We build learning products under contract for a large electronics company, which reopens our price every year.
It wants an egg-shaped companion robot for children of 3 to 12 that stands on a desk, talks, shows lessons and reads picture books.

1. Plan for 60,000 a year. This is a mid-priced product: every piece has to earn its cost, but the outside must look like a good household appliance.
2. It must stay inside a 260 mm circle, also while it moves, and under 300 mm high. A child must be able to carry it, so keep it below 2 kg.
3. The customer fixes two parts: a 7 inch display module (164 x 97 x 3 mm, image 154 x 86 mm) and a computer module (40 x 40 x 2.8 mm, 3.7 V, 2.5 W).
4. The screen must turn to whoever speaks, over 240 degrees at 30 degrees a second. A child who forces it round by hand must not damage it.
5. A 5 N press anywhere on the image must neither make it rock nor turn the screen. The crown must bear 100 N from a leaning child.
6. It must see the child in front of it and a book on the desk, hear speech from 3 m and tell its direction, notice a pat on the head, and play speech and music.
7. It must run 6 hours on its battery, charge overnight from a 5 V USB-C supply, and offer one USB-A socket.
8. It lives in children's rooms. Keep fingers and crumbs out of whatever moves, and keep it quiet enough for reading aloud.
9. After a fall from a 0.7 m desk the battery must still be held, and no glass splinters may come loose.
10. Our repair bench must be able to change the battery with ordinary hand tools and without breaking a bond.

---

**Where to cut the egg**

The screen has to turn, the charging lead should not. If the whole egg turned on a flat foot, the lead would be dragged round with it through 240 degrees. So I cut the egg low, 70 mm above the desk. The base keeps sockets, battery, motor and speakers. The upper body carries screen, computer, cameras and microphones.

The hardest load case is a finger on the screen. The face leans back 19 degrees, with its centre 174 mm high and 61.5 mm ahead of the axis. A press at the top edge of the image acts about 215 mm up, and its overturning arm about the rear feet comes to 174 mm. The feet stand 83 mm apart fore and aft and 94 mm sideways. I put the battery and the motor in front; with the display they bring the centre of mass an estimated 15 mm ahead of the axis. At 1.6 kg and with the face forward, the front feet then lift at 15.7 N x 56.5 mm / 174 mm = 5.1 N. That is almost no margin for something a child can push over, and mass and centre are only estimates. So before release the upper body must get about 0.2 kg of ballast, some 60 mm ahead of the axis; where it fits has to be worked out. It brings the lift to (15.7 N x 56.5 mm + 1.96 N x 101.5 mm) / 174 mm = 6.2 N, and the robot to 1.8 kg, still inside the mass limit. A quarter turn aside the base's lead no longer helps: with none in the rest of the head it is (15.7 N x 47 mm + 1.96 N x 107 mm) / 172 mm = 5.5 N, and without the ballast only 4.3 N, so this case must size it.

**Turning, and being turned**

A plain moulded journal would be the cheapest pivot. With 0.2 mm of play over the 17 mm of height I have, the screen's centre would nod 0.2 / 17 x 112 = 1.3 mm at every touch. I take two 6807 ball bearings instead, 35 x 47 x 7 mm, one each side of a shoulder in the deck, and a wave washer loads them against each other. Moulded seats are not round enough for bearings, so the rings bear on eight small beads each. Six acetal pads stand 0.4 mm under the turntable's skirt and take over when somebody leans hard to one side.

The large bearings leave a 22 mm passage on the axis for the harness. A slip ring for 18 cores would cost more than it gives at 120 degrees each way. The harness simply twists over 195 mm between its clips, and a lug meets stops 3 degrees beyond each end.

A motor on the axis would block that passage, and its 28 rpm would be 168 degrees a second. So a worm gearmotor hangs 54 mm off the axis and drives 18 teeth into 90, module 1. On 5 V it gives 0.1 N m at 28 rpm, which becomes 33 degrees a second and, at 90 per cent efficiency, 0.45 N m. I estimate the drag of bearings and harness at 0.05 N m. A 5 N press at the edge of the image twists the head with 5 x cos 19° x 0.077 m = 0.36 N m, and the worm holds that without current.

A worm that can't be driven back would break when a child twists the head, so the pinion rides on a slip clutch. A spring of 1.2 mm wire, pressed in 5.4 mm, gives about 44 N. With two rubbing faces near 6 mm radius and friction around 0.23, the pinion slips at 0.12 N m, or 0.6 N m at the head. A ring magnet on the hub tells the computer the true angle afterwards. Against an end stop the clutch no longer helps: there the child's hand loads the lug directly.

**A flat screen in a round shell**

At the screen's height a round body has a radius of about 103 mm. Cut 61.5 mm ahead of its axis it is 82 mm wide to each side, exactly half the display and nothing for a rim. So the egg gets fuller cheeks there. Their corners sweep a radius just under 120 mm.

One shell can't leave a mould with that leaning face in it. I split it: a dome drawn straight up, and a face surround drawn square to the screen, with the dome's lip 2 mm under the surround's edge. Both are injection moulded in white ABS with 2.4 mm walls, as is the bowl below. At 60,000 a year moulds pay for every plastic piece except the brow camera's flat window, which is cut from film. Slides in the bowl's mould form the slots for the speakers and the window for the sockets, and its sprue is drilled off underneath, between the feet.

The pieces that carry load between the shells are PC-ABS: deck, turntable, retaining plate and the frame behind the screen. With 100 N on the crown and 11 N of upper body, ballast included, each of the four posts under the deck takes 28 N on average. The rib that leads there is 1.4 mm thick and 12.9 mm deep, so it sees 28 x 37 / 39 = 27 MPa at the bearing seat. The wheel is acetal and the pinion nylon, since unlike plastics wear better on each other.

**Eyes, ears and voice**

One camera looks straight out through the glass. A second sits in a pod under the brow, 238 mm high, and looks 45 degrees down, so its axis meets the desk some 175 mm in front of the shell, where a book lies. Four microphones stand on a 30 mm square in the crown. Round the waist they would sit beside the speakers and be shaded by the body. A copper disc between them feels a pat.

Each speaker, 40 mm across, has its own closed box with a passive radiator, hung on rubber grommets. A silicone duct leads the sound to the grille. Without it the bowl would fill with sound.

**Power without a fan**

I estimate a mean draw of 4.3 W, so six hours need 25.8 Wh. One 18650 cell would last three hours. Two in parallel give 7 Ah x 3.7 V = 25.9 Wh, with nothing in hand, and they charge from 5 V without a step-up stage. The charger takes at most 1.8 A from the inlet.

A fan would be heard and vents would let crumbs in. Spread over about 0.18 m² of skin, 4.3 W warms it by some 3 K on average. The computer module is the hot spot, so it lies against a folded aluminium spreader through a soft pad.

**Putting it together**

The face is built up first: the glass is taped on from the front, then display, cameras and the frame with its board go in from behind. It slides into the dome from the front and is screwed from below. The deck gets bearings, motor and clutch, and the bare turntable is lowered in, turned until the pointed teeth mesh. The upper body follows, its harness plug dropping through the hub, and four screws are driven through holes in the deck. Base board and speakers hang under the deck, and the bowl closes everything with four screws hidden under the foot pads. Apart from five M3 screws at the motor and clutch, the other 48 screws are of two sizes.

**Against the list**

- Volume: the processes suit it. Cost: not costed; moulds and parts must be quoted before release. Look: no screw shows; the customer has yet to judge it.
- Size: met, under 240 mm swept and 272 mm high. Mass: an estimated 1.8 kg with the ballast, or 1.85 kg with a third cell too, which leaves only 0.15 kg for what the estimate missed; to be weighed.
- Customer's modules: both fit, but the window in front of the display has 16 mm corners, which hide those of the image. Can the customer's lessons do without them? If not, the black face must grow at its corners before the surround's mould is cut, perhaps at the price of fuller cheeks. The computer module's pinout isn't known yet, so its pads must be drawn from its data sheet before release.
- Turning: 240 degrees met; 33 degrees a second on paper.
- Forcing by hand: to be tested, both the slip torque, which hangs on friction, and the end stops. The lug must first be worked out for a child's twist.
- 5 N press: the screen stays put if the clutch holds 0.36 N m, but for the gears' 0.3 mm of play, 0.5 mm at the image's edge, and the gearbox's, still to be worked out; the customer must be asked if that may stay. A foot lifts at 5.1 N on paper with the face forward (aside perhaps at 4.3 N, which is too little), or 6.2 N with the ballast (5.5 N aside); both to be tested, also with the head turned aside. This is the weakest point.
- 100 N on the crown: to be tested. 27 MPa is about half of PC-ABS's yield stress, but a hand off the middle loads one side more; that must be worked out.
- Seeing, hearing at 3 m and from where, the pat and the sound: to be tested.
- Six hours: not shown. 6.0 on paper with a new pack and nothing in hand for ageing, to be tested; with the computer module at its full 2.5 W, not 2.2 W, it is 5.6. The pack needs a third cell (0.05 kg) and a wider cradle, or the draw must fall.
- Overnight charging: met, 25.9 Wh / 9 W = 2.9 hours, by estimate about five with losses and the slow end, with the robot off; half as long again with a third cell. USB-A socket: met.
- Fingers: met, the gap is 0.8 mm. Crumbs: fine ones can enter it, and how well the skirt behind holds them back is to be tested; if they pass it, the deck's well needs a felt ring. Noise: no fan; the motor is to be tested.
- Fall: to be tested. The pack sits between buttressed walls under a clamp, and the glass carries a film.
- Repair: met. Four pads, four screws, then two more at the battery. The pads are only pressed in, so whether a small child can pull one out must be tested too.

The model doesn't have the changes named above yet: it lacks the ballast, a third cell and the computer module's solder pads, and it still has the window's 16 mm corners.

design.py (build123d, millimetres) builds the pieces and their assembly, and ends with product, the parts list, where each made piece names the folder of its shop programs. Its other words: bodies: what moves as one, the first standing still; joins: how the copies of a body hold; joints: a tree, each at 0 in the pose drawn; stops: copies that meet at the end of a range; couples: gears, screws, belts and cables; cables: drawn only; order: each copy with the way it comes from, and how far; show: about six seconds of the product at work; yearly: how many are made in a year; spec: the ratings, loads, sizes and flows of such a product; drives: what moves each axis. Part 1 of 3:

FILE: design.py
"""Egg-shaped learning robot: an upper body with screen, cameras and microphones swivels on a four-footed base.

The face looks toward -x. Shells, deck and turntable are drawn where they stand; the face's pieces are drawn on FACE.
"""
import math
from functools import cache

from build123d import *


ADD, CUT, KEEP = Mode.ADD, Mode.SUBTRACT, Mode.INTERSECT
WALL = 2.4
CORNER = WALL / 2  # the radius inside a corner where two walls meet; outside it is one wall more
DRAFT = 0.7
LEAN = math.tan(math.radians(DRAFT))
FAR = 200

# Thread-forming screws: boss, pilot and clearance hole
BOSS, PILOT, CLEAR = 6.0, 2.3, 3.2
SMALL_BOSS, SMALL_PILOT, SMALL_CLEAR = 4.6, 1.8, 2.4
PCB, PCB_CORNER = 1.6, 3

# Bowl: control polygon of its profile (radius, height), and the four balls that blend into it
BOWL_TOP = 67
BOWL_NET = [(0, 6), (25, 6), (68.3, 8.5), (98.3, 28.5), (110.2, 51.7), (110.7, BOWL_TOP)]
FOOT_R, FOOT_BLEND = 36.5, 40
FOOT_PITCH = (83, 94)
PAD_H, PAD_SINK = 3, 1
PAD_D = 2 * math.sqrt(FOOT_R**2 - (FOOT_R - PAD_H) ** 2)
TOWER_TOP, WELL_D, WELL_TOP_D = 53, 9.0, 7.6  # screw wells under the pads
BOWL_FLOOR, SPRUE_X, DIMPLE_D, DIMPLE_H, MOUND_D = BOWL_NET[0][1], 8, 5, 1.5, 16  # the drill's point leaves a dimple where the sprue was

# Grilles: band lengths from the middle outward
GRILLE_Z, BAND_PITCH, BAND_W = 42, 5.3, 2.7
BANDS = [39, 30.5, 27, 30.5, 37.5, 30.5, 18.5]
BAND_WALL = 1.1
FLANK_CENTRE, FLANK_R = (52.3, 69.6), 58.6  # the arc that the bowl's profile follows at the grilles
SOUND_HOLE, HOLE_ROW, HOLE_COLUMN = 0.7, 1.5, 0.85
GRILLE_EDGE = [(23.5, 21), (29.5, 25), (35, 31), (36, 63.2)]
CLOTH_W, CLOTH_T = 67, 0.3

# Gold ring, with its tongue at the front
RING_H, RING_R = 3, 110.7
TONGUE_W, TONGUE_H, TONGUE_BLEND = 30, 5, 2
GAP = 0.8
DOME_Z = BOWL_TOP + RING_H + GAP

# Port panel and what stands in it (y of each)
PORT_Z, PORT_W, PORT_H, PORT_RIM = 50, 58.6, 22, 2.7
PORT_FLOOR = 98.5
USB_C_Y, USB_A_Y, RESET_Y, BUTTON_Y = -16, 1, 11.8, 19
USB_C_MOUTH, USB_A_MOUTH = (8.34, 2.56), (12.5, 5.12)  # USB Type-C and Type-A receptacles
BUTTON_D, RESET_D = 7, 1.5
SWITCH_H, SWITCH_STEM, BUTTON_TRAVEL, BUTTON_PLAY = 7.3, 2.4, 0.25, 0.5  # PTS645 with a square stem
PORT_BOARD_X, PORT_BOARD, PORT_SCREW_Y = 88.5, (61, 22), 26.5
PANEL_T = 1.8
BUTTON_SEAT = PORT_FLOOR - PANEL_T - PORT_BOARD_X - BUTTON_PLAY
EAR_X, EAR_Y, EAR_Z = 84, 36.5, 47

# Dome: control rows (height, radius to the rear, radius to the side and front, fullness of cheek, of temple)
DOME_NET = [(DOME_Z, 110.8, 110.8, 0, 0), (79, 110.6, 110.7, 0, 0), (95, 109.7, 110.2, 0, 0), (120, 107.5, 108.9, 5.5, 0),
            (150, 103.4, 106.7, 20, 1), (184, 95.6, 101.5, 18.5, 7), (218, 84, 93.3, 9, 9), (246, 61.3, 73.1, 0.5, 3),
            (263, 34, 41.5, 0, 0), (268, 12.5, 15, 0, 0), (268, 0, 0, 0, 0)]
HEIGHT = DOME_NET[-1][0]
PIP_D, PIP_H, PIP_COLLAR, STRIP_L = 4.6, 4, 1.2, 28
SEAM = [(-116, 72.6), (-107, 74), (-94.2, 76.6), (-81.5, 80.9), (-68.7, 89.4), (-57.7, 107), (-50.2, 138), (-45.6, 170),
        (-43.2, 200), (-41, 232), (-38.8, 274)]
SEAM_GAP, RIM_R = 0.25, 1
LAP, LAP_WALL = 2, 1.2  # all along the seam the dome's lip lies under the surround's edge
FACE_EDGE = [(-113.5, 70.5), (-109.2, 80), (-102.4, 100), (-90.7, 130), (-77, 165), (-65.2, 200), (-60.4, 220), (-57.6, 242),
             (-58.5, 254), (-62.5, 274)]
CROWN_SCREWS = [(20, -40), (20, 40)]
DOME_RIBS, DOME_RIB_R, DOME_RIB_T = (0, 45, 85, 110, -45, -85, -110), 105, 1.2
CHIN_RIBS = (130, 148, 165, -130, -148, -165)
MIC_PITCH, MIC_SEAT, MIC_BOARD_Z, MIC_BOARD_D, MIC_SCREW_Y = 30, 262.6, 257.6, 58, 24
MESH_D, MESH_T = 6.4, 0.1  # in the floor of each microphone's cup
ELECTRODE_D, ELECTRODE_Z, ELECTRODE_T, CONTACT_X = 22, 264.6, 0.3, 6

# Face: x across, y up the slope, z out of the screen; origin at the middle of the 7 inch screen
FACE_TILT = 19
FACE = Plane(origin=(-61.5, 0, 174), x_dir=(0, -1, 0), z_dir=(-math.cos(math.radians(FACE_TILT)), 0, math.sin(math.radians(FACE_TILT))))
ONTO_FACE = FACE.location.inverse()
OPENING = [(0, -100), (20, -95.2), (40, -80.8), (61.3, -61.3), (77.2, -38), (84, -10), (84.2, 15), (78.3, 37.5), (66.8, 52.7),
           (48, 64.3), (25, 70.3), (0, 72)]
LEDGE, RECESS_DRAFT, TAPE_T, GLASS_T, GLASS_ROOM = 2, 1.2, 0.5, 1.1, 1
DISPLAY, VIEW, VIEW_R = (164, 97, 3), (154, 86), 16
FACE_SCREW_PITCH, FACE_BOSS = (88, 108), -9.5
CUP_CLOSE, CUP_WIDE, CUP_WALL, CUP_HOLE = BOSS + 0.3, BOSS + 1.1, 1.8, 3.7  # the bosses stray 0.5 from each other across the diagonal
SPRUE_Y, SPRUE_HOLE = -72, 5
BLADES, BLADE_T = [(-18, 93.9, -26), (18, 91.8, -15)], 1.2
CAMERA, CAMERA_H, LENS_D, TAIL_W = 8.5, 4.2, 6, 7
CAMERA_Y, SENSOR_X, TOUCH_X, FLEX_Y = 54.7, 15, -22, -60
POD_W, POD_Y, POD_FRONT, POD_WALL, POD_SLOPE, POD_LENS = 26, 60.3, 19, 1.6, 26, 8.5
POD_GAP, SHUT_OFF = 0.5, 3  # the pod is open toward the brow; that edge leans, as the mould's halves shut on each other there
BRACKET_Z, BRACKET_SCREWS = -6.5, [(-22, 62), (22, 62)]
POD_FACE = Plane(origin=(0, POD_Y, 2), x_dir=(1, 0, 0), z_dir=(0, -math.cos(math.radians(POD_SLOPE)), math.sin(math.radians(POD_SLOPE))))
POD_EYE = POD_FACE.location * Pos(0, POD_LENS)
WINDOW_D, WINDOW_T = 10, 0.5

# Inner frame, main board and heat spreader
FRAME_FRONT, FRAME_HALF, FRAME_SPLAY = -6.5, 54.5, 2
FRAME_FOOT, FRAME_TOP, FRAME_REAR = 97, 232, 32
FRAME_WAIST = [(FRAME_REAR, 105), (-14, 150), (-14, 185), (FRAME_REAR, 220)]
FRAME_SCREW_PITCH, FOOT_BOSS, ROOF_HOLE = (44, 129), 5.5, 3.7
MAIN_BOARD, MAIN_Y, MAIN_Z, MAIN_SCREW_PITCH = (80, 84), -12, -15.5, (70, 74)
MODULE, THERMAL_PAD = (40, 40, 2.8), (34, 34, 2)
SPREADER, SPREADER_T, SPREADER_FIN, SPREADER_SCREW_PITCH = (99, 46), 1.21, 14, (91, 24)
SPREADER_BEND, THERMAL_PAD_SET = 1.5, 1.5
SPREADER_Z = MAIN_Z - PCB - MODULE[2] - THERMAL_PAD_SET
FOAM, FOAM_SET = (50, 30, 2), 1.5
ANTENNA, ANTENNA_X, ANTENNA_Y, COAX_SOCKET = (36, 12, 0.3), -10, 43, (30, 28)

# Deck, turntable and two bearings 6807, which a wave washer loads against each other
SKIRT_R = 87
DECK_WELL = SKIRT_R + 2
DECK_R, DECK_TOP, DECK_FLOOR, DECK_T = 107.6, BOWL_TOP + RING_H, 64, 2
DECK_UNDER = DECK_FLOOR - DECK_T
DECK_RIB_TOP, DECK_RIB_UNDER, DRIVER_WAY = 67.5, 54.6, 10
BEARING_BORE, BEARING_OD, BEARING_W = 35, 47, 7
LOW_BEARING, HIGH_BEARING = 53, 63
SEAT_RELIEF, CRUSH, SLIP = 0.15, 0.05, 0.01  # a side: the rings bear on beads only, never on the wall behind them
WAVE_GAP, WAVE_T = 1.2, 0.4
WAVE_Z = LOW_BEARING - WAVE_GAP
HUB_END, HUB_TOP, HUB_SCREW_R, HUB_BOSS_H = WAVE_Z - 0.6, 110, 13.9, 10
RETAINER_D, RETAINER_BORE, RETAINER_Z = 43, 22, WAVE_Z - WALL  # the harness's plug, 20 x 5, passes the bore face on
MAGNET_OD, MAGNET_BORE, MAGNET_H = 46, 38, 4
DRUM_UNDER, DRUM_TOP = 88, 88 + WALL
FLANGE_R, FLANGE_TOP, GATE_FLAT = 108.15, DOME_Z + 2, 0.7
GLIDE_R, GLIDE_H, SKIRT_Z = 84.6, 1.4, 65.8
SWING, SPEED, OVERRUN, LUG_W, STOP_T = 120, 30, 3, 8, 2.3

# Drive: self-locking worm gearmotor JGY-370, slip clutch and a 5:1 spur stage
GEAR_MODULE, PINION_TEETH, WHEEL_TEETH, BACKLASH, TOOTH_LEAD = 1, 18, 90, 0.3, 1
CENTRES, MOTOR_TURN = GEAR_MODULE * (PINION_TEETH + WHEEL_TEETH) / 2, 16
PILOT_PLAY, PINION_PLAY, SPIGOT_RELIEF = 0.05, 0.2, 0.3  # the backlash lets the centres close 0.4; these plays take 0.13 of it
WHEEL_Z, WHEEL_W, WHEEL_BORE, WHEEL_SCREW_R = 69, 6, 39.6, 33
GEARBOX, GEARBOX_END, GEARBOX_BOSS, MOTOR_PILOT, MOTOR_CAN = (32, 46, 21.5), 15, 1.5, 10, (24.4, 30.8)
MOTOR_CAN_Z, MOTOR_THREAD = -14.1, 7.5
MOTOR_HOLES = [(x, y) for x in (-9, 9) for y in (-9, 24)]
SHAFT_D, SHAFT_FLAT, SHAFT_TIP = 6, 5.5, 17
ON_MOTOR = Rot(0, 0, MOTOR_TURN) * Pos(-CENTRES, 0, DECK_UNDER)  # the drive's heights count from the motor's mounting face
CLUTCH_Z, CLUTCH_FLANGE, SLEEVE_D, PINION_W = 4, 2, 9, 8
SPRING_WIRE, SPRING_OD, SPRING_COILS, SPRING_FITTED, SPRING_FREE = 1.2, 12, 2, 8, 13.4  # 45 N: slips at 0.6 N m on the body
PINION_Z = CLUTCH_Z + CLUTCH_FLANGE
CLUTCH_TOP = PINION_Z + PINION_W + SPRING_FITTED

# Battery, base board, speakers and harness clips. Motor and battery lie in front, against a push on the screen.
PACK, PACK_X, CRADLE_Z, CLAMP_Z, CLAMP_SCREW_Y, CLAMP_W = (68, 38, 19.5), -33, 13, 24.5, 28, 26
PACK_Z, ON_PACK = CRADLE_Z + FOAM_SET, Pos(PACK_X) * Rot(0, 0, 90)
BASE_BOARD, BASE_BOARD_X, BASE_BOARD_Z, BASE_SCREW_PITCH = (54, 72), 51, 49, (47, 65)
BOX_W, BOX_H, BOX_R, BOX_BACK, BOX_WALL, BAFFLE_TILT, BAFFLE_T = 76, 38, 8, 55, 2, 25, 2.4
BAFFLE = Plane(origin=(0, 81.5, GRILLE_Z), x_dir=(-1, 0, 0), z_dir=(0, math.cos(math.radians(BAFFLE_TILT)), -math.sin(math.radians(BAFFLE_TILT))))
BAFFLE_H, BAFFLE_R = BOX_H / math.cos(math.radians(BAFFLE_TILT)), BOX_R + 0.5
DUCT_WALL, DUCT_STEP, DUCT_SQUEEZE = 1.3, 0.8, 0.3
DRIVER_X, DRIVER_D, RADIATOR_X, RADIATOR = -15.5, 40, 21, (24, 34)
HANGER_X, HANGER_Y, HANGER_Z, GROMMET_H = 45, 65, 48.5, 6
BOX_LEAD_Z = 32
HARNESS_D, HARNESS_BEND, CLIP_ARM, CLIP_RISE = 5, 15, 9, 3.7
LOW_CLIP, HIGH_CLIP = (31, -CLIP_ARM, 27.3), (-38, 37, -41)  # under the deck; on FACE, behind the frame
ANGLE_SENSOR_X = MAGNET_OD / 2 + 3.8 - BASE_BOARD_X  # on the base board, beside the magnet
CLIP_POST_WAY = (LOW_CLIP[0] - BASE_BOARD_X, CLIP_ARM, 7.2)  # where the lower clip's post passes the base board: x, y, diameter

# Where the boards lie (parts on +z), and their sockets: kind, poles, x, y, turn. A side-entry socket opens toward -y.
ON_BASE_BOARD = Plane(origin=(BASE_BOARD_X, 0, BASE_BOARD_Z), x_dir=(1, 0, 0), z_dir=(0, 0, -1)).location
ON_PORT_BOARD = Plane(origin=(PORT_BOARD_X - PCB, 0, PORT_Z), x_dir=(0, 1, 0), z_dir=(1, 0, 0)).location
ON_MAIN_BOARD = FACE.location * Plane(origin=(0, MAIN_Y, MAIN_Z), x_dir=(-1, 0, 0), z_dir=(0, 0, -1)).location
ON_MIC_BOARD = Plane(origin=(0, 0, MIC_BOARD_Z), x_dir=(1, 0, 0), z_dir=(0, 0, -1)).location
SOCKETS = {
    "base port": ("GH up", 14, 22.5, 14, 90), "base battery": ("VH up", 3, -10, 30.5, 180), "base motor": ("XH up", 2, -20, -21, 90),
    "base left": ("PH up", 2, -5, -31, 0), "base right": ("PH up", 2, 9, -31, 0), "base harness": ("PHD up", 18, -1, 0, 90),
    "port lead": ("GH side", 14, -16, -7, 0),
    "main harness": ("PHD up", 18, 22, -27.5, 0), "main display": ("FPC", 30, 0, -36.5, 0), "main touch": ("FPC", 6, 22, -36.5, 0),
    "main front camera": ("FPC", 18, 1, 36.5, 180), "main brow camera": ("FPC", 18, 17, 36.5, 180),
    "main sensor": ("FPC", 6, -11.7, 36.5, 180), "main crown": ("GH side", 8, -24, 37.5, 180), "crown lead": ("GH up", 8, -17, 0, 90)}
# Mated size of each kind: length a pole, length beyond that, y from and to, height
SOCKET_SIZES = {"PH up": (2, 3.9, -2.8, 1.7, 8), "XH up": (2.5, 4.9, -3.4, 2.35, 9.8), "VH up": (3.96, 3.9, -4.8, 3.7, 16.5),
                "PHD up": (1, 2.9, -2.5, 2.5, 8.8), "GH up": (1.25, 4.5, -1.7, 2.5, 7.3), "GH side": (1.25, 4.5, -4.7, 1.6, 4.25),
                "FPC": (0.5, 3.6, -4.4, 1.2, 2)}


# ---------------------------------------------------------------- features that many pieces share

def turned(*profile):
    """A body of revolution about z, from (radius, height) corners."""
    return Solid.revolve(Face(Wire.make_polygon([(r, 0, z) for r, z in profile])), 360, Axis.Z)


def rod(d, z0, z1):
    return turned((0, z0), (d / 2, z0), (d / 2, z1), (0, z1))


def post(d, root, tip):
    """A drafted boss, d across at its tip."""
    return turned((0, root), (d / 2 + LEAN * abs(tip - root), root), (d / 2, tip), (0, tip))


def bore(d, mouth, end, narrowing=0.0):
    """A cored hole with a lead-in at its mouth."""
    way = math.copysign(0.4, end - mouth)
    return turned((0, mouth), (d / 2 + 0.3, mouth), (d / 2, mouth + way), (d / 2 - narrowing, end), (0, end))


def pilot(d, mouth, end):
    """A drafted hole for a thread-forming screw, d across at the middle of the thread."""
    return bore(d + 0.08, mouth, end, 0.01 * abs(end - mouth))


def beads(crest, root, tip, side, start=0):
    """Eight straight beads with a lead-in, on a relieved seat; their crests bear on a ring. side 1 in a bore, -1 on a journal."""
    bead = turned((0, root), (0.8, root), (0.8, tip - math.copysign(0.8, tip - root)), (0.4, tip), (0, tip))
    return [Pos(x, y) * bead for x, y in around(crest + side * 0.8, 8, start)]


def clip_post(root, tip):
    """A long screw boss, cored from both ends."""
    way = math.copysign(1, tip - root)
    return post(BOSS, root, tip), [pilot(PILOT, tip, tip - 9.5 * way), post(3, root - 3 * way, tip - 11.5 * way)]


def block(x0, x1, y0, y1, z0, z1):
    return Solid.make_box(abs(x1 - x0), abs(y1 - y0), abs(z1 - z0), Plane((min(x0, x1), min(y0, y1), min(z0, z1))))


def slab(w, h, r, root, tip, draft=DRAFT):
    """A rounded block, w by h at its root, that narrows toward its tip. With r None its ends are round."""
    with BuildPart() as body:
        with BuildSketch(Plane.XY.offset(root)):
            SlotOverall(w, h) if r is None else RectangleRounded(w, h, r) if r else Rectangle(w, h)
        extrude(amount=abs(tip - root), taper=draft)
        if tip < root:
            mirror(about=Plane.XY.offset(root), mode=Mode.REPLACE)
    return body.part


def rib(x0, x1, t, root, tip):
    """A drafted blade along x, t thick at its tip."""
    grow = 2 * LEAN * abs(tip - root)
    return Pos((x0 + x1) / 2) * slab(abs(x1 - x0) + grow, t + grow, 0, root, tip)


def across(outline, y0=-FAR, y1=FAR):
    """An outline in (x, z), drawn out along y."""
    return Solid.extrude(Face(Wire.make_polygon([(x, y0, z) for x, z in outline])), (0, y1 - y0, 0))


def nearest(section, *spots):
    """The corners of a section at these spots."""
    return [section.vertices().sort_by_distance(spot)[0] for spot in spots]


def both_sides(half):
    return [*half, *((-x, y) for x, y in reversed(half) if x)]


def corners(pitch):
    return [(i * pitch[0] / 2, j * pitch[1] / 2) for i in (-1, 1) for j in (-1, 1)]


def around(radius, count, start=0):
    return [(radius * math.cos(a), radius * math.sin(a)) for a in (math.radians(start + 360 * k / count) for k in range(count))]


def faired(net, t):
    """The row at t (0 to 1) on the cubic B-spline that the rows of net control."""
    spans = len(net) - 3
    knots, k = [0, 0, 0, *range(spans + 1), spans, spans, spans], min(int(t * spans), spans - 1)
    rows = list(net[k:k + 4])
    for step in (1, 2, 3):
        for j in range(3, step - 1, -1):
            f = (t * spans - knots[j + k]) / (knots[j + k + 4 - step] - knots[j + k])
            rows[j] = [a + (b - a) * f for a, b in zip(rows[j - 1], rows[j])]
    return rows[3]


def evenly(net, count, r, z):
    """Rows at even steps along the profile in columns r and z, each with the profile's outward normal."""
    fine = [faired(net, k / 2000) for k in range(2001)]
    run = [0]
    for a, b in zip(fine, fine[1:]):
        run.append(run[-1] + math.hypot(b[r] - a[r], b[z] - a[z]))
    out = []
    for k in range(count + 1):
        i = min(range(2001), key=lambda j: abs(run[j] - run[-1] * k / count))
        a, b = fine[max(i - 1, 0)], fine[min(i + 1, 2000)]
        out.append((fine[i], Vector(b[z] - a[z], a[r] - b[r]).normalized()))
    return out


# ---------------------------------------------------------------- the base's skin

@cache
def dish(depth, top=BOWL_TOP + 6):
    """The bowl without its feet, depth under the skin."""
    rows = evenly(BOWL_NET, 12, 0, 1)
    points = [(0, BOWL_NET[0][1] + depth), *((r - depth * n.X, z - depth * n.Y) for (r, z), n in rows[1:])]
    points.append((points[-1][0] - 0.1, top))
    with BuildPart() as body:
        with BuildSketch(Plane.XZ):
            with BuildLine():
                side = Spline(points, tangents=((1, 0), (-0.06, 1)))
                Polyline(side @ 1, (0, top), side @ 0)
            make_face()
        revolve(axis=Axis.Z)
    return Rot(0, 0, 155) * body.part


def flank(depth):
    """The bowl's side at the grilles, depth under the skin."""
    return Solid.make_torus(FLANK_CENTRE[0], FLANK_R - depth, Plane.XY.offset(FLANK_CENTRE[1]), -70, 5)


@cache
def belly(depth):
    """The bowl with its four feet blended in, depth under the skin."""
    with BuildPart() as body:
        add(dish(depth, BOWL_TOP + 9))
        with Locations(*[(x, y, FOOT_R) for x, y in corners(FOOT_PITCH)]):
            Sphere(FOOT_R - depth)
        fillet(body.edges(Select.NEW), FOOT_BLEND + depth)
    return body.part


def at_port(shape):
    """Stands a shape drawn along z on the port panel's centre line, along x."""
    return Plane(origin=(0, 0, PORT_Z), x_dir=(0, 1, 0), z_dir=(1, 0, 0)).location * shape


def tongue(grow):
    """The ring's tongue, seen from the front."""
    w, low = TONGUE_W / 2 + grow, BOWL_TOP - TONGUE_H - grow
    with BuildPart() as body:
        with BuildSketch(Plane.YZ.offset(-100)) as outline:
            Polygon(*both_sides([(w - 1, low), (w + 0.7, BOWL_TOP + 0.2), (w + 3, BOWL_TOP + 0.2), (w + 3, BOWL_TOP + 1)]), align=None)
            fillet(outline.vertices().group_by(Axis.Y)[1].sort_by(Axis.X)[1:3], TONGUE_BLEND - grow)
            fillet(outline.vertices().group_by(Axis.Y)[0], 3 + grow)
        extrude(amount=-15)
    return body.part


@cache
def bowl_outside():
    """All that the cavity and the slides form."""
    with BuildPart() as bowl:
        add(belly(0))
        split(bisect_by=Plane.XY.offset(BOWL_TOP), keep=Keep.BOTTOM)
        split(bisect_by=Plane.XY.offset(PAD_H + 0.1), keep=Keep.TOP)
        with Locations(*corners(FOOT_PITCH)):  # pad recess, screw well and screw hole
            add(turned((0, 0), (PAD_D / 2 - 0.1, 0), (PAD_D / 2 - 0.2, PAD_H + PAD_SINK), (WELL_D / 2 + 0.5, PAD_H + PAD_SINK),
                       (WELL_D / 2, PAD_H + PAD_SINK + 0.5), (WELL_TOP_D / 2, TOWER_TOP - 2), (CLEAR / 2, TOWER_TOP - 2),
                       (CLEAR / 2, TOWER_TOP + 0.5), (0, TOWER_TOP + 0.5)), mode=CUT)
        with BuildSketch(Plane.XZ.offset(78), Plane.XZ.offset(-122)):  # the grilles' bands
            for k in range(1 - len(BANDS), len(BANDS)):
                with Locations((k * BAND_PITCH, GRILLE_Z)):
                    SlotOverall(BANDS[abs(k)], BAND_W, rotation=90)
        extrude(amount=44, mode=CUT)
        add(at_port(Rot(180, 0, 0) * slab(PORT_W + 0.5, PORT_H + 0.5, None, -115, -93)), mode=CUT)
    return bowl.part


@cache
def bowl_room():
    """All that the core forms."""
    with BuildPart() as room:
        add(belly(WALL))
        split(bisect_by=Plane.XY.offset(PAD_H + PAD_SINK + WALL), keep=Keep.TOP)
        outline = both_sides([(x + 0.2, z - 0.2) for x, z in GRILLE_EDGE[:-1]] + [(GRILLE_EDGE[-1][0] + 0.6, BOWL_TOP + 4)])
        add([flank(BAND_WALL) & across(outline, side * 70, side * FAR) for side in (1, -1)])  # the wall is thin behind the bands
        add(tongue(0.1))
        with Locations((SPRUE_X, 0, BOWL_FLOOR + WALL)):  # a low mound keeps the wall over the dimple
            add(turned((0, -1), (MOUND_D / 2, -1), (1, DIMPLE_H - 0.3), (0, DIMPLE_H - 0.3)), mode=CUT)
        with Locations(*corners(FOOT_PITCH)):  # screw towers, each with a cup for the deck's post
            add(turned((0, 0), (WELL_D / 2 + 2, 0), (WELL_TOP_D / 2 + 1.8, TOWER_TOP + 1.2), (BOSS / 2 + 0.6, TOWER_TOP + 1.2),
                       (BOSS / 2 + 0.15, TOWER_TOP), (0, TOWER_TOP)), mode=CUT)
        length, width, _ = PACK
        with Locations(*[ON_PACK * Pos(x) * Rot(0, 0, 90) for x in (-20, 0, 20)]):  # battery cradle
            add(rib(-width / 2 - 3, width / 2 + 3, 1.2, 3, CRADLE_Z), mode=CUT)
        with Locations(*[ON_PACK * Pos(x) * Rot(0, 0, turn) for x in (-20, 20) for turn in (90, -90)]):
            add(rib(width / 2 + 0.4, width / 2 + 7, 1.4, 2, PACK_Z + 12), mode=CUT)
        with Locations(ON_PACK, ON_PACK * Rot(0, 0, 180)):  # end walls with three buttresses each stop the pack in a fall
            add(Pos(length / 2 + 1) * Rot(0, 0, 90) * rib(-15, 15, 1.2, 3, PACK_Z + 13), mode=CUT)
            add([Pos(0, y) * rib(length / 2 + 1, length / 2 + 9, 1.2, 3, PACK_Z + 12) for y in (-8.5, 0, 8.5)], mode=CUT)
        for x, y, top, low in ((PACK_X - CLAMP_SCREW_Y, 0, CLAMP_Z, 16), (PACK_X + CLAMP_SCREW_Y, 0, CLAMP_Z, 9.2),
                               (EAR_X, EAR_Y, EAR_Z, 30.5), (EAR_X, -EAR_Y, EAR_Z, 30.5)):
            with Locations((x, y)):
                add(post(BOSS, 3, top) - pilot(PILOT, top, low), mode=CUT)
    return room.part


def make_bowl():
    with BuildPart() as bowl:
        add(bowl_outside())
        add(bowl_room(), mode=CUT)
        with Locations((SPRUE_X, 0, BOWL_FLOOR)):
            add(turned((0, -1), (DIMPLE_D / 2, -1), (DIMPLE_D / 2, 0), (0, DIMPLE_H)), mode=CUT)
    return bowl.part


def sound_holes():
    """Three staggered columns behind each band."""
    spots = []
    for k in range(1 - len(BANDS), len(BANDS)):
        reach = int((BANDS[abs(k)] / 2 - 0.6) / (HOLE_ROW / 2))
        for row in range(-reach, reach + 1):
            columns = (-1, 1) if (row + reach) % 2 else (0,)
            spots += [(k * BAND_PITCH + c * HOLE_COLUMN, GRILLE_Z + row * HOLE_ROW / 2) for c in columns]
    return spots


def grille_pins():
    with BuildPart() as pin:
        with BuildSketch(Plane.XY.offset(-3)):
            RegularPolygon(SOUND_HOLE / 2 + 0.07, 6)
        extrude(amount=6, taper=DRAFT)
    radius = lambda z: FLANK_CENTRE[0] + math.sqrt((FLANK_R - (BAND_WALL + WALL) / 2) ** 2 - (z - FLANK_CENTRE[1]) ** 2)
    return [Pos(x, math.sqrt(radius(z) ** 2 - x**2), z) * Rot(90, 0, 0) * pin.part for x, z in sound_holes()]


@cache
def grille_blank():
    with BuildPart() as grille:
        add(flank(BAND_WALL + 0.05))
        add(across(both_sides(GRILLE_EDGE), 60), mode=KEEP)
        add(flank(WALL + 0.1), mode=CUT)
    return grille.part


def make_grille():
    """The perforated shell that shows in the bowl's bands."""
    with BuildPart() as grille:
        add(grille_blank())
        add(grille_pins(), mode=CUT)
    return grille.part


def cloth_patch():
    return block(-CLOTH_W / 2, CLOTH_W / 2, 60, FAR, GRILLE_Z - BANDS[0] / 2 - 0.5, GRILLE_Z + BANDS[0] / 2 + 1)


def make_grille_cloth():
    with BuildPart() as cloth:
        add(flank(WALL + 0.1))
        add(cloth_patch(), mode=KEEP)
        add(flank(WALL + 0.1 + CLOTH_T), mode=CUT)
    return cloth.part


def make_foot_pad():
    """The tip of a foot's ball, with a hollow plug for the screw well."""
    seat, plug = PAD_H + PAD_SINK, WELL_D / 2 + 0.25
    with BuildPart() as pad:
        with BuildSketch(Plane.XZ):
            with BuildLine():
                edge = PAD_D / 2 - 0.25
                sole = TangentArc((0, 0), (edge, FOOT_R - math.sqrt(FOOT_R**2 - edge**2)), tangent=(1, 0))
                Polyline(sole @ 1, (edge, seat), (plug, seat), (plug, seat + 5), (plug - 0.6, seat + 6), (plug - 2, seat + 6),
                         (plug - 2.1, seat), (0, seat), (0, 0))
            make_face()
        revolve(axis=Axis.Z)
    return pad.part


def make_gold_ring():
    step, inner = BOWL_TOP + 1, RING_R - WALL
    with BuildPart() as ring:
        with BuildSketch(Plane.XZ):  # band, the step that the deck holds down, and a lip in the bowl
            Polygon((RING_R, BOWL_TOP), (RING_R - 0.05, DECK_TOP), (inner + 0.3, DECK_TOP), (inner + 0.2, step), (inner - 2.1, step),
                    (inner - 2.15, BOWL_TOP), (inner - 1.9, BOWL_TOP - 3), (inner - 0.6, BOWL_TOP - 3), (inner - 0.2, BOWL_TOP), align=None)
        revolve(axis=Axis.Z)
        add(Pos(-inner) * slab(12, TONGUE_W + 8, 0, BOWL_TOP - 4, BOWL_TOP, 5), mode=CUT)
        add(turned((RING_R, BOWL_TOP), (RING_R - 0.4, BOWL_TOP - 6), (inner - 0.1, BOWL_TOP - 6), (inner - 0.2, BOWL_TOP)) & tongue(0))
    return ring.part


def port_tub(inset, x0, x1, draft):
    return at_port(slab(PORT_W - 2 * inset, PORT_H - 2 * inset, None, x0, x1, draft))


def port_openings():
    x0, x1 = PORT_BOARD_X + 2, PORT_FLOOR + 1
    shapes = [Pos(USB_C_Y) * slab(USB_C_MOUTH[0] + 1, USB_C_MOUTH[1] + 1, None, x0, x1, 0),
              Pos(USB_A_Y) * slab(USB_A_MOUTH[0] + 1, USB_A_MOUTH[1] + 1, 0.6, x0, x1, 0),
              Pos(RESET_Y) * post(RESET_D, x0, x1), Pos(BUTTON_Y) * rod(BUTTON_D + 0.3, x0, x1)]
    return [at_port(s) for s in shapes]


def ear_section():
    low, high = EAR_Z, EAR_Z + 2
    return [(EAR_X - 4.5, low + 0.04), (110, low - 0.26), (110, high + 0.26), (EAR_X - 4.5, high - 0.04)]


def make_port_panel():
    back = PORT_FLOOR - PANEL_T
    with BuildPart() as panel:
        add(port_tub(0, back, 115, 0) & dish(0))
        flange = at_port(slab(PORT_W + 5, PORT_H + 3.5, None, 80, 115, 0) + block(-EAR_Y - 4.5, EAR_Y + 4.5, EAR_Z - PORT_Z - 0.4, 6, 80, 115))
        add(flange & dish(WALL + 0.05))  # a flange behind the bowl's wall
        add(dish(WALL + 1.8, BOWL_TOP + 9), mode=CUT)
        add(port_tub(0.2, 112, back, 1) & dish(WALL + 1.2))
        fork = across(ear_section()) & Rot(0, 90, 0) * slab(FAR, 8.7, 0, 110, EAR_X - 5)
        fork -= [Pos(EAR_X) * rod(CLEAR, EAR_Z - 1, EAR_Z + 3), Rot(0, 90, 0) * slab(FAR, CLEAR + 0.2, 0, EAR_X - 5, EAR_X, 1.5)]
        add([(Pos(0, y) * fork) & dish(WALL + 0.9) for y in (-EAR_Y, EAR_Y)])  # forked ears on the bowl's posts
        add([at_port(Pos(y) * post(SMALL_BOSS, back + 0.5, PORT_BOARD_X)) for y in (-PORT_SCREW_Y, PORT_SCREW_Y)])
        add(at_port(Pos(RESET_Y) * post(3.6, back + 0.5, PORT_BOARD_X + 3)))  # guides a pin to the reset switch
        add([at_port(Pos(y) * pilot(SMALL_PILOT, PORT_BOARD_X, back - 0.5)) for y in (-PORT_SCREW_Y, PORT_SCREW_Y)], mode=CUT)
        hollow = port_tub(PORT_RIM - 0.2, 115, PORT_FLOOR, 1.5)
        add(hollow.fillet(0.8, hollow.faces().sort_by(Axis.X)[0].edges()), mode=CUT)
        add(port_openings(), mode=CUT)
    return panel.part


def make_power_button():
    """A cap that rides on the switch's stem, so no tolerance eats its travel; its flange keeps it behind the panel."""
    r, top, floor = BUTTON_D / 2 - 0.1, BUTTON_PLAY + 2.9, SWITCH_H - BUTTON_SEAT
    with BuildPart() as button:
        with BuildSketch(Plane.XZ) as section:
            Polygon((0, top), (r - 0.05, top), (r, 0), (r + 1, 0), (r + 1, -1), (r - 0.4, -1), (r - 0.45, floor - 1.7), (0, floor - 1.7), align=None)
            fillet(section.vertices().group_by(Axis.Y)[-1].sort_by(Axis.X)[-1], 0.7)
        revolve(axis=Axis.Z)
        add([slab(SWITCH_STEM - 0.08, SWITCH_STEM - 0.08, 0, floor - 1.7, floor, 0), post(1.9, floor - 0.1, top - 1.5)], mode=CUT)
        add(slab(SWITCH_STEM + 0.5, SWITCH_STEM + 0.5, 0, floor - 1.7, floor - 1.3, 40), mode=CUT)
    return button.part


# ---------------------------------------------------------------- the upper body's skin

@cache
def egg(depth):
    """The whole upper body, depth under the skin. Its rear is slimmer than a circle, its cheeks are fuller."""
    rows = evenly(DOME_NET, 24, 2, 0)
    crown = faired(DOME_NET, 0.993), Vector(0.01, 1)
    with BuildPart() as body:
        for k, ((z, rear, side, cheek, temple), normal) in enumerate([*rows[:-1], crown]):
            points = []
            for x, y in around(1, 36, 180):
                fullness = (4 * temple + 9.5 * cheek * x**4) * (x * y) ** 2 if x < 0 else (rear - side) * x**2
                radius = side + fullness - depth * normal.X * (1 + abs(fullness) / 200)
                points.append((radius * x, radius * y))
            with BuildSketch(Plane.XY.offset(z - depth * (normal.Y if k else 0.4))):
                with BuildLine():
                    add(Edge.make_spline(points, periodic=True, parameters=list(range(37))))
                make_face()
        loft()
    return body.part


def ahead_of(curve, shift=0.0):
    """All that lies in front of a side-view curve which is moved forward by shift."""
    with BuildPart() as region:
        with BuildSketch(Plane.XZ):
            with BuildLine():
                line = Edge.make_spline(curve)
                steps = [(line @ (k / 24), line % (k / 24)) for k in range(25)]
                line = Spline([p + Vector(-t.Y, t.X) * shift for p, t in steps])
                Polyline(line @ 1, ((line @ 1).X + 4, 400), (-300, 400), (-300, (line @ 0).Y - 20), line @ 0)
            make_face()
        extrude(amount=FAR, both=True)
    return region.part


def microphone_ports():
    return [Pos(x, y) * rod(1.2, MIC_SEAT - 0.5, HEIGHT + 1) for x, y in corners((MIC_PITCH, MIC_PITCH))]


@cache
def dome_outside():
    with BuildPart() as dome:
        add(egg(0))
        add(ahead_of(SEAM) - (egg(LAP_WALL + 0.1) - ahead_of(SEAM, LAP)), mode=CUT)
        crest = [(rear, z) for (z, rear, *_), _ in evenly(DOME_NET, 48, 1, 0) if rear < STRIP_L + 12]
        with BuildSketch(Plane.XZ):  # a shallow strip runs back from the pip over the touch area
            with BuildLine():
                line = Spline([(x, z - 0.3) for x, z in crest])
                Polyline(line @ 1, (0, HEIGHT + 2), ((line @ 0).X, HEIGHT + 2), line @ 0)
            make_face()
            with Locations((STRIP_L + 20, HEIGHT)):
                Rectangle(40, 40, mode=CUT)
        extrude(amount=PIP_D / 2 - 0.2, both=True, mode=CUT)
        with BuildSketch(Plane.XZ) as pip:
            Polygon((0, HEIGHT - 1), (PIP_D / 2 + 0.2, HEIGHT - 1), (PIP_D / 2 + 0.15, HEIGHT + PIP_COLLAR), (PIP_D / 2 - 0.2, HEIGHT + PIP_COLLAR),
                    (PIP_D / 2 - 0.25, HEIGHT + PIP_H), (0, HEIGHT + PIP_H), align=None)
            fillet(pip.vertices().group_by(Axis.Y)[-1].sort_by(Axis.X)[-1], 1.4)
        revolve(axis=Axis.Z)
        add(microphone_ports(), mode=CUT)
    return dome.part


@cache
def dome_room():
    with BuildPart() as room:
        add(egg(WALL))
        with Locations(*[Rot(0, 0, turn) for turn in DOME_RIBS]):  # ribs that stand in the turntable's forks
            add(rib(DOME_RIB_R, 112, DOME_RIB_T, 170, FLANGE_TOP), mode=CUT)
        with Locations(*[Rot(0, 0, turn) for turn in CHIN_RIBS]):  # ribs that carry the strip under the chin on the turntable's flange
            add(rib(DOME_RIB_R, 112, DOME_RIB_T, 100, FLANGE_TOP), mode=CUT)
        with Locations(*CROWN_SCREWS):
            add(post(BOSS, HEIGHT, FRAME_TOP) - pilot(PILOT, FRAME_TOP, 255), mode=CUT)
        with Locations((0, MIC_SCREW_Y), (0, -MIC_SCREW_Y)):
            add(post(SMALL_BOSS, HEIGHT, MIC_BOARD_Z), mode=CUT)
            add(pilot(SMALL_PILOT, MIC_BOARD_Z, MIC_BOARD_Z + 6))
        with GridLocations(MIC_PITCH, MIC_PITCH, 2, 2):  # cups for the microphone boots
            add(post(8.8, HEIGHT, MIC_SEAT - 2.2) - bore(6.6, MIC_SEAT - 2.2, MIC_SEAT), mode=CUT)
        add(post(ELECTRODE_D + 1, HEIGHT, ELECTRODE_Z), mode=CUT)
        add(post(1.8, ELECTRODE_Z - 1, HEIGHT + PIP_H - 1.6))  # cores out the pip
    return room.part


def make_dome():
    with BuildPart() as dome:
        add(dome_outside())
        add(dome_room(), mode=CUT)
    return dome.part


def opening(grow=0.0, z=0.0):
    """The outline of the black face, grown outward."""
    line = Edge.make_spline(both_sides(OPENING), periodic=True)
    steps = [(line @ (k / 48), line % (k / 48)) for k in range(48)]
    points = [p + Vector(t.Y, -t.X) * grow + Vector(0, 0, z) for p, t in steps]
    return Wire([Edge.make_spline(points, periodic=True, parameters=list(range(49)))])


def recess(grow, z0, z1=30, draft=RECESS_DRAFT):
    flare = math.tan(math.radians(draft))
    return Solid.make_loft([opening(grow + flare * z, z) for z in (z0, z1)], ruled=True)


def tray(wall):
    """The recess for the glass with its floor's corner rounded or, wall further out, the back of its ledge."""
    inner, flare = LEDGE / 2, math.radians(RECESS_DRAFT)
    turns = [(math.pi / 2 - flare) * k / 4 for k in range(5)]
    arc = [((inner + wall) * math.sin(a) - inner * math.tan(turns[-1] / 2), inner - (inner + wall) * math.cos(a)) for a in turns]
    cove, side = Solid.make_loft([opening(*spot) for spot in arc]), recess(wall / math.cos(flare), arc[-1][1])
    return Solid(Shell([*cove.faces().sort_by(Axis.Z)[:-1], *side.faces().sort_by(Axis.Z)[1:]]))


def pod_notch(grow):
    return Pos(0, POD_Y + 15) * slab(POD_W + 2 * grow, 30 + 2 * grow, 2, -8, 3, 0)


def eye_holes():
    """For the forward camera, the distance sensor and the touch layer's tail."""
    eyes = [Pos(x, CAMERA_Y) * rod(d, -LEDGE - 0.5, 1) for x, d in ((0, LENS_D + 0.4), (SENSOR_X, 5.6))]
    return [*eyes, Pos(TOUCH_X, FLEX_Y) * slab(10, 3.2, None, -LEDGE - 0.5, 1, 0)]


def hooded_egg():
    """The egg with its front scooped away under the brow, and the rim rounded."""
    with BuildPart() as body:
        add(egg(0))
        add(ahead_of(FACE_EDGE), mode=CUT)
        fillet(body.faces().filter_by(GeomType.EXTRUSION).edges(), RIM_R)
    return body.part


@cache
def surround_outside():
    with BuildPart() as shell:
        add(ONTO_FACE * hooded_egg())
        add(tray(0), mode=CUT)
        add(slab(*VIEW, VIEW_R, -LEDGE - 0.5, 1, 0), mode=CUT)
        add(pod_notch(0.3) & recess(-0.15, -LEDGE - 0.5, 2, 0), mode=CUT)
        add(eye_holes(), mode=CUT)
    return shell.part


@cache
def surround_room():
    width, height, _ = DISPLAY
    with BuildPart() as room:
        add(block(-150, 150, -150, 150, -220, 60))
        wall = ahead_of(SEAM, SEAM_GAP) - (egg(WALL) - ahead_of(FACE_EDGE, -WALL))
        wall -= egg(LAP_WALL) - ahead_of(SEAM, LAP + SEAM_GAP + 0.05)
        add(ONTO_FACE * wall, mode=CUT)
        add(tray(LEDGE), mode=CUT)
        add(slab(width + 1, height + 1, 2, -9, -LEDGE))
        with GridLocations(*FACE_SCREW_PITCH, 2, 2):
            add(post(BOSS, 0, FACE_BOSS), mode=CUT)
            add(pilot(PILOT, FACE_BOSS, -1.4))
        with Locations(*BRACKET_SCREWS):
            add(post(SMALL_BOSS, 0, BRACKET_Z), mode=CUT)
            add(pilot(SMALL_PILOT, BRACKET_Z, -1))
        for y, reach, back in BLADES:  # blades locate the display and enter the dome
            with Locations(Pos(0, y), Pos(0, y) * Rot(0, 0, 180)):
                add(rib(width / 2 + 0.7, reach, BLADE_T, 12, back), mode=CUT)
        with GridLocations(62, height + 2.6, 2, 2):
            add(rib(-4, 4, 1.2, -1, -LEDGE - 2.8), mode=CUT)
    return room.part


def make_face_surround():
    with BuildPart() as surround:
        add(surround_outside())
        add(surround_room(), mode=CUT)
        add(Pos(0, SPRUE_Y) * rod(SPRUE_HOLE, -LEDGE - 1, 1), mode=CUT)  # the sprue is drilled out of the ledge, behind the glass
    return surround.part


def make_face_tape():
    with BuildPart() as tape:
        extrude(Face(opening(-GLASS_ROOM)), amount=TAPE_T, dir=(0, 0, 1))
        add([slab(*VIEW, VIEW_R, -1, 1, 0), pod_notch(0.5), *eye_holes()], mode=CUT)
    return tape.part


def make_face_glass():
    with BuildPart() as glass:
        extrude(Face(opening(-GLASS_ROOM)), amount=GLASS_T, dir=(0, 0, 1))
        add(pod_notch(GLASS_ROOM), mode=CUT)
    return glass.part


def pod_wedge(inset, back):
    """The brow pod's solid wedge, inset under its skin."""
    with BuildPart() as wedge:
        add(Pos(0, POD_Y + 15) * slab(POD_W - 2 * inset + 0.2, 30 - 2 * inset + 0.2, 2 - inset, back, POD_FRONT - inset))
        split(bisect_by=POD_FACE.offset(-inset), keep=Keep.BOTTOM)
    return wedge.part


def under_brow():
    return recess(-POD_GAP, -10, 25, -SHUT_OFF)


def brow_aperture():
    """The lens hole and the window's seat, both flared so that a slide draws out of them."""
    lens, seat, flare = LENS_D / 2 + 0.1, WINDOW_D / 2 + 0.05, math.tan(math.radians(POD_SLOPE + 2))
    return POD_EYE * turned((0, -POD_WALL - 0.2), (lens, -POD_WALL - 0.2), (lens, -POD_WALL), (lens + flare * (POD_WALL - WINDOW_T), -WINDOW_T),
                            (seat, -WINDOW_T), (seat + flare * (1 + WINDOW_T), 1), (0, 1))


def make_camera_bracket():
    """Carries the forward camera, the distance sensor and, in a pod under the brow, the downward camera."""
    with BuildPart() as bracket:
        add(Pos(0, 62) * slab(54, 26, 3, BRACKET_Z - POD_WALL, BRACKET_Z))
        add(pod_wedge(0, BRACKET_Z - 0.5))
        add(under_brow(), mode=KEEP)
        add(pod_wedge(POD_WALL, BRACKET_Z - 3), mode=CUT)
        with Locations((0, CAMERA_Y), (SENSOR_X, CAMERA_Y)):
            add(slab(CAMERA + 2.5, CAMERA + 2.5, 1, BRACKET_Z - 0.5, BRACKET_Z + 2.8))
            add(slab(CAMERA + 0.2, CAMERA + 0.2, 0, BRACKET_Z, BRACKET_Z + 3, 0), mode=CUT)
            add(Pos(0, -CAMERA / 2 - 1.6) * slab(TAIL_W + 0.6, 4, 0.5, BRACKET_Z + 3, BRACKET_Z - 2), mode=CUT)  # the flex tail is laid into an open notch
        with Locations(*BRACKET_SCREWS):
            add(rod(SMALL_CLEAR, -10, 0), mode=CUT)
        add(brow_aperture(), mode=CUT)
    return bracket.part


def make_camera_window():
    with BuildPart() as window:
        with BuildSketch():
            Circle(WINDOW_D / 2)
        extrude(amount=WINDOW_T)
    return window.part


# ---------------------------------------------------------------- inside the upper body

def frame_tub(inset, rear, low):
    """The frame's body, inset under its floor, roof and splayed side walls."""
    with BuildPart() as tub:
        half = FRAME_HALF - inset
        add(slab(2 * half + 260 * math.tan(math.radians(FRAME_SPLAY)), 400, 0, FRAME_FRONT - inset - 130, FRAME_FRONT - inset, FRAME_SPLAY))
        add(ONTO_FACE * block(-FAR, FAR, -FAR, FAR, -FAR, FRAME_TOP - inset), mode=KEEP)
        ends = [*tub.faces().sort_by(Axis.Z)[0].edges(), *tub.faces().sort_by(Axis.Y)[0].edges()]
        fillet([edge for edge in tub.edges() if edge not in ends], CORNER + WALL - inset)
        add(ONTO_FACE * block(-FAR, rear, -FAR, FAR, low, FAR + FRAME_TOP), mode=KEEP)
    return tub.part


def frame_behind():
    return ONTO_FACE * across([(FRAME_REAR, 300), *FRAME_WAIST[::-1], (FRAME_REAR, FRAME_FOOT), (-FAR, FRAME_FOOT), (-FAR, -50), (FAR, -50), (FAR, 300)])


def roof_holes(beyond=0):
    """The screw holes in the frame's roof, cored along the screen's slope."""
    layer, way = block(-FAR, FAR, -FAR, FAR, FRAME_TOP - WALL, FRAME_TOP + beyond), FACE.y_dir
    pins = [Solid.make_cylinder(ROOF_HOLE / 2, 8 + beyond, Plane(Vector(x, y, FRAME_TOP - WALL / 2) - 4 * way, z_dir=way)) for x, y in CROWN_SCREWS]
    return [ONTO_FACE * (pin & layer) for pin in pins]


def frame_feet():
    """Where the frame's four bosses meet the turntable; they lean as the screen does."""
    return [Plane(Vector(x, y, FRAME_FOOT) - FOOT_BOSS * FACE.y_dir, x_dir=(0, 1, 0), z_dir=FACE.y_dir).location for x, y in corners(FRAME_SCREW_PITCH)]


def foot_pilot():
    return pilot(PILOT, 0, FOOT_BOSS + WALL + 0.8)


def frame_cups():
    """One upper cup centres the surround, the other is a slot that keeps it from turning, and the two lower ones stand clear."""
    close, wide = (bore(d, FRAME_FRONT, FACE_BOSS, 0.05) for d in (CUP_CLOSE, CUP_WIDE))
    slot = slab(CUP_WIDE, CUP_CLOSE, None, FRAME_FRONT, FACE_BOSS, 1) + slab(CUP_WIDE + 0.6, CUP_CLOSE + 0.6, None, FRAME_FRONT, FRAME_FRONT - 0.5, 37)
    return [wide, close, wide, slot]

def make_inner_frame():
    back = FRAME_FRONT - WALL
    with BuildPart() as frame:
        add(frame_tub(0, FRAME_REAR, FRAME_FOOT))
        outline = Wire.make_polygon([(x, y, FRAME_FOOT) for x, y in ((-32, -69), (FRAME_REAR, -71), (FRAME_REAR, 71), (-32, 69))])
        add(ONTO_FACE * Solid.extrude(Face(outline), (0, 0, WALL)))
        fillet([edge for edge in frame.edges(Select.NEW) if (FACE.location * edge).center().Z > FRAME_FOOT + WALL - 0.1], CORNER)
        add(frame_tub(WALL, FRAME_REAR + 5, FRAME_FOOT - 5), mode=CUT)
        add(frame_behind(), mode=CUT)
        notch = Wire.make_polygon([(x, y, 217) for x, y in ((-60, -32), (4, -28), (4, 28), (-60, 32))])
        add(ONTO_FACE * Solid.extrude(Face(notch), (0, 0, 30)), mode=CUT)  # room for the cameras and their cables
        add(Pos(-8, FLEX_Y) * slab(50, 10, 3, FRAME_FRONT + 1, back - 1, 0), mode=CUT)  # way for the display's flex cables
        with GridLocations(*FACE_SCREW_PITCH, 2, 2):  # cups take the surround's bosses; the screws go in from behind
            add(post(CUP_WIDE + 2 * CUP_WALL, back + 1, FACE_BOSS - WALL))
            add(rod(CUP_HOLE, FACE_BOSS - WALL - 1, FRAME_FRONT), mode=CUT)
        add([Pos(x, y) * cup for (x, y), cup in zip(corners(FACE_SCREW_PITCH), frame_cups())], mode=CUT)
        for pitch, tip in ((MAIN_SCREW_PITCH, MAIN_Z), (SPREADER_SCREW_PITCH, SPREADER_Z)):
            with Locations(*[(x, y + MAIN_Y) for x, y in corners(pitch)]):
                add(post(SMALL_BOSS, back + 1, tip))
                add(pilot(SMALL_PILOT, tip, back), mode=CUT)
        with Locations((0, -36), (0, 12), (0, HIGH_CLIP[1]), (0, -70)):
            add(rib(-FRAME_HALF + 1, FRAME_HALF - 1, 1.2, back + 1, back - 3.5))
        with Locations(HIGH_CLIP[:2]):  # the harness hangs from this post, which a web ties to the side wall
            boss, cores = clip_post(back + 1, HIGH_CLIP[2])
            add([boss, rib(-FRAME_HALF - HIGH_CLIP[0] + 1, 0, 1.2, back + 1, HIGH_CLIP[2] + 10)])
            add(cores, mode=CUT)
        with Locations((0, MAIN_Y)):  # backs the board against the thermal pad's pressure
            add(post(9, back + 1, MAIN_Z))
            add(post(6.6, MAIN_Z, back), mode=CUT)
        with Locations(*[ONTO_FACE * foot for foot in frame_feet()]):
            add(post(BOSS, FOOT_BOSS + 1.2, 0))
            add(foot_pilot(), mode=CUT)
        add(roof_holes(), mode=CUT)
    return frame.part


def make_heat_spreader():
    """A channel: its back lies on the thermal pad, its two fins stand in the air of the dome."""
    (length, width), t = SPREADER, SPREADER_T
    with BuildPart() as spreader:
        with BuildSketch(Plane.YZ) as section:
            Polygon(*both_sides([(width / 2, 0), (width / 2, SPREADER_FIN), (width / 2 - t, SPREADER_FIN), (width / 2 - t, t)]), align=None)
            fillet(section.vertices().group_by(Axis.Y)[1], SPREADER_BEND)
            fillet(section.vertices().group_by(Axis.Y)[0], SPREADER_BEND + t)
        extrude(amount=length / 2, both=True)
        with GridLocations(*SPREADER_SCREW_PITCH, 2, 2):
            Hole(SMALL_CLEAR / 2 + 0.1)
    return spreader.part


def cut_sheet(size, r):
    with BuildPart() as sheet:
        with BuildSketch():
            RectangleRounded(size[0], size[1], r)
        extrude(amount=size[2])
    return sheet.part


def make_thermal_pad():
    return cut_sheet(THERMAL_PAD, 2)


def make_foam_pad():
    return cut_sheet(FOAM, 3)


def make_microphone_boot():
    """A sound duct, squeezed 0.8 between the board and the mesh in the crown."""
    high = MIC_SEAT - MESH_T - MIC_BOARD_Z + 0.8
    with BuildPart() as boot:
        with BuildSketch(Plane.XZ):
            Polygon((1.4, 0), (3.6, 0), (3.6, 1.5), (3.2, 2), (3.2, high - 0.4), (2.8, high), (0.9, high), align=None)
        revolve(axis=Axis.Z)
    return boot.part


def make_touch_electrode():
    with BuildPart() as electrode:
        with BuildSketch():
            Circle(ELECTRODE_D / 2)
            Circle(1.5, mode=CUT)
        extrude(amount=ELECTRODE_T)
    return electrode.part


def bare_board(size, holes):
    with BuildPart() as board:
        with BuildSketch():
            RectangleRounded(*size, PCB_CORNER)
            with Locations(*holes):
                Circle(SMALL_CLEAR / 2, mode=CUT)
        extrude(amount=PCB)
    return board.part


def make_main_board():
    return bare_board(MAIN_BOARD, corners(MAIN_SCREW_PITCH))


def make_microphone_board():
    with BuildPart() as board:
        with BuildSketch():
            Circle(MIC_BOARD_D / 2)
            with Locations((0, -MIC_SCREW_Y), (0, MIC_SCREW_Y)):
                Circle(SMALL_CLEAR / 2, mode=CUT)
            with GridLocations(MIC_PITCH, MIC_PITCH, 2, 2):  # the microphones listen through the board
                Circle(0.25, mode=CUT)
        extrude(amount=PCB)
    return board.part


def make_base_board():
    with BuildPart() as board:
        add(bare_board(BASE_BOARD, corners(BASE_SCREW_PITCH)))
        with Locations(CLIP_POST_WAY[:2]):
            Hole(CLIP_POST_WAY[2] / 2)
        kind, poles, x, y, _ = SOCKETS["base battery"]
        with Locations((x, y)), GridLocations(SOCKET_SIZES[kind][0], 1, poles, 1):  # the posts of the JST VH socket
            Hole(1.7 / 2)
    return board.part


def make_port_board():
    with BuildPart() as board:
        add(bare_board(PORT_BOARD, [(-PORT_SCREW_Y, 0), (PORT_SCREW_Y, 0)]))
        with BuildSketch():  # slots for the legs of the USB-A socket's shell
            with Locations(Pos(USB_A_Y, 2.8), *[Pos(USB_A_Y + x, -1.4) * Rot(0, 0, 90) for x in (-6.6, 6.6)]):
                SlotOverall(2.3, 1.3)
        extrude(amount=PCB, mode=CUT)
    return board.part


# ---------------------------------------------------------------- the swivel joint

def make_deck():
    well, seat = DECK_WELL, BEARING_OD / 2 + SEAT_RELIEF  # seats of bearings 6807, one each side of a shoulder
    top, under = HIGH_BEARING + BEARING_W, LOW_BEARING + BEARING_W
    towers = [math.degrees(math.atan2(y, x)) for x, y in corners(FOOT_PITCH)]
    with BuildPart() as deck:
        with BuildSketch(Plane.XZ) as section:
            Polygon((DECK_R, DECK_TOP - DECK_T), (DECK_R - 0.05, DECK_TOP), (well + 0.15, DECK_TOP), (well, DECK_FLOOR), (seat + 2.2, DECK_FLOOR),
                    (seat + 2.1, top), (seat + 0.5, top), (seat + 0.07, top - 0.5), (seat, HIGH_BEARING), (seat - 1.65, HIGH_BEARING), (seat - 1.7, under),
                    (seat, under), (seat + 0.07, LOW_BEARING + 0.5), (seat + 0.5, LOW_BEARING), (seat + 2.1, LOW_BEARING), (seat + 2.25, DECK_UNDER),
                    (well + 2.1, DECK_UNDER), (well + 2.25, DECK_TOP - DECK_T), align=None)
            fillet(nearest(section, (well, DECK_FLOOR), (well + DECK_T, DECK_TOP - DECK_T), (seat + DECK_T, DECK_FLOOR), (seat + DECK_T, DECK_UNDER)), DECK_T / 2)
            fillet(nearest(section, (well, DECK_TOP), (well + DECK_T, DECK_UNDER)), 1.5 * DECK_T)
        revolve(axis=Axis.Z)
        add(beads(BEARING_OD / 2 - CRUSH, HIGH_BEARING - 0.5, top - 0.6, 1, 15) + beads(BEARING_OD / 2 - CRUSH, under + 0.5, LOW_BEARING + 0.6, 1, 15))
        with Locations(*[Rot(0, 0, turn) for turn in (*towers, 0, 90, -90, 155, 184)]):
            add(rib(seat + 1.2, 73, 1.4, DECK_FLOOR - 1, DECK_RIB_TOP))
        with Locations(*[Rot(0, 0, turn) for turn in towers]):  # deep ribs lead the head's weight to the bowl's towers
            add(rib(seat + 1.2, math.hypot(*FOOT_PITCH) / 2, 1.4, DECK_UNDER + 1, DECK_RIB_UNDER))
        for side in (1, -1):  # end stops, each with two buttresses
            with Locations(Rot(0, 0, side * (SWING + OVERRUN)) * Pos(0, side * (LUG_W + STOP_T) / 2)):
                add(rib(75, 83.5, STOP_T, DECK_FLOOR - 1, DECK_TOP))
                add([Pos(x) * Rot(0, 0, side * 90) * rib(0, 10, 1.4, DECK_FLOOR - 1, DECK_TOP - 0.5) for x in (76, 80.8)])
        hanging = [(BOSS, PILOT, TOWER_TOP, corners(FOOT_PITCH)),
                   (SMALL_BOSS, SMALL_PILOT, BASE_BOARD_Z, [(x + BASE_BOARD_X, y) for x, y in corners(BASE_SCREW_PITCH)])]
        for d, hole, tip, spots in hanging:
            with Locations(*spots):
                add(post(d, DECK_UNDER + 1, tip))
                add(pilot(hole, tip, DECK_UNDER + 0.4), mode=CUT)
        with GridLocations(2 * HANGER_X, 2 * HANGER_Y, 2, 2):  # stepped posts for the speakers' grommets
            add([post(7, DECK_UNDER + 1, HANGER_Z + GROMMET_H), post(SMALL_BOSS, DECK_UNDER, HANGER_Z)])
            add(pilot(SMALL_PILOT, HANGER_Z, DECK_UNDER + 0.4), mode=CUT)
        with Locations(LOW_CLIP[:2]):
            boss, cores = clip_post(DECK_UNDER + 1, LOW_CLIP[2])
            add(boss)
            add(cores, mode=CUT)
        with Locations(ON_MOTOR):  # the motor's boss is piloted, so its screws don't set the gears' centres
            add([bore(MOTOR_PILOT + PILOT_PLAY, 0, DECK_T + 1), *(Pos(x, y) * rod(3.4, -1, DECK_T + 1) for x, y in MOTOR_HOLES)], mode=CUT)
        with PolarLocations(GLIDE_R, 6, 30):
            add(bore(3, DECK_FLOOR, DECK_UNDER - 1), mode=CUT)
        for foot in frame_feet():  # a driver reaches the frame's screws through these
            at = foot.position - FACE.y_dir * (foot.position.Z - DECK_UNDER - DECK_T / 2) / FACE.y_dir.Z
            add(Pos(at.X, at.Y) * rod(DRIVER_WAY, DECK_UNDER - 1, DECK_FLOOR + 1), mode=CUT)
    return deck.part


def screw_wells():
    """Pockets under the drum, whose leaning floors take the heads of the frame's screws."""
    return [(Pos(foot.position.X - 1.1, foot.position.Y) * post(7.6, DRUM_UNDER - 2, FRAME_FOOT)) & (foot * rod(30, -20, -WALL)) for foot in frame_feet()]
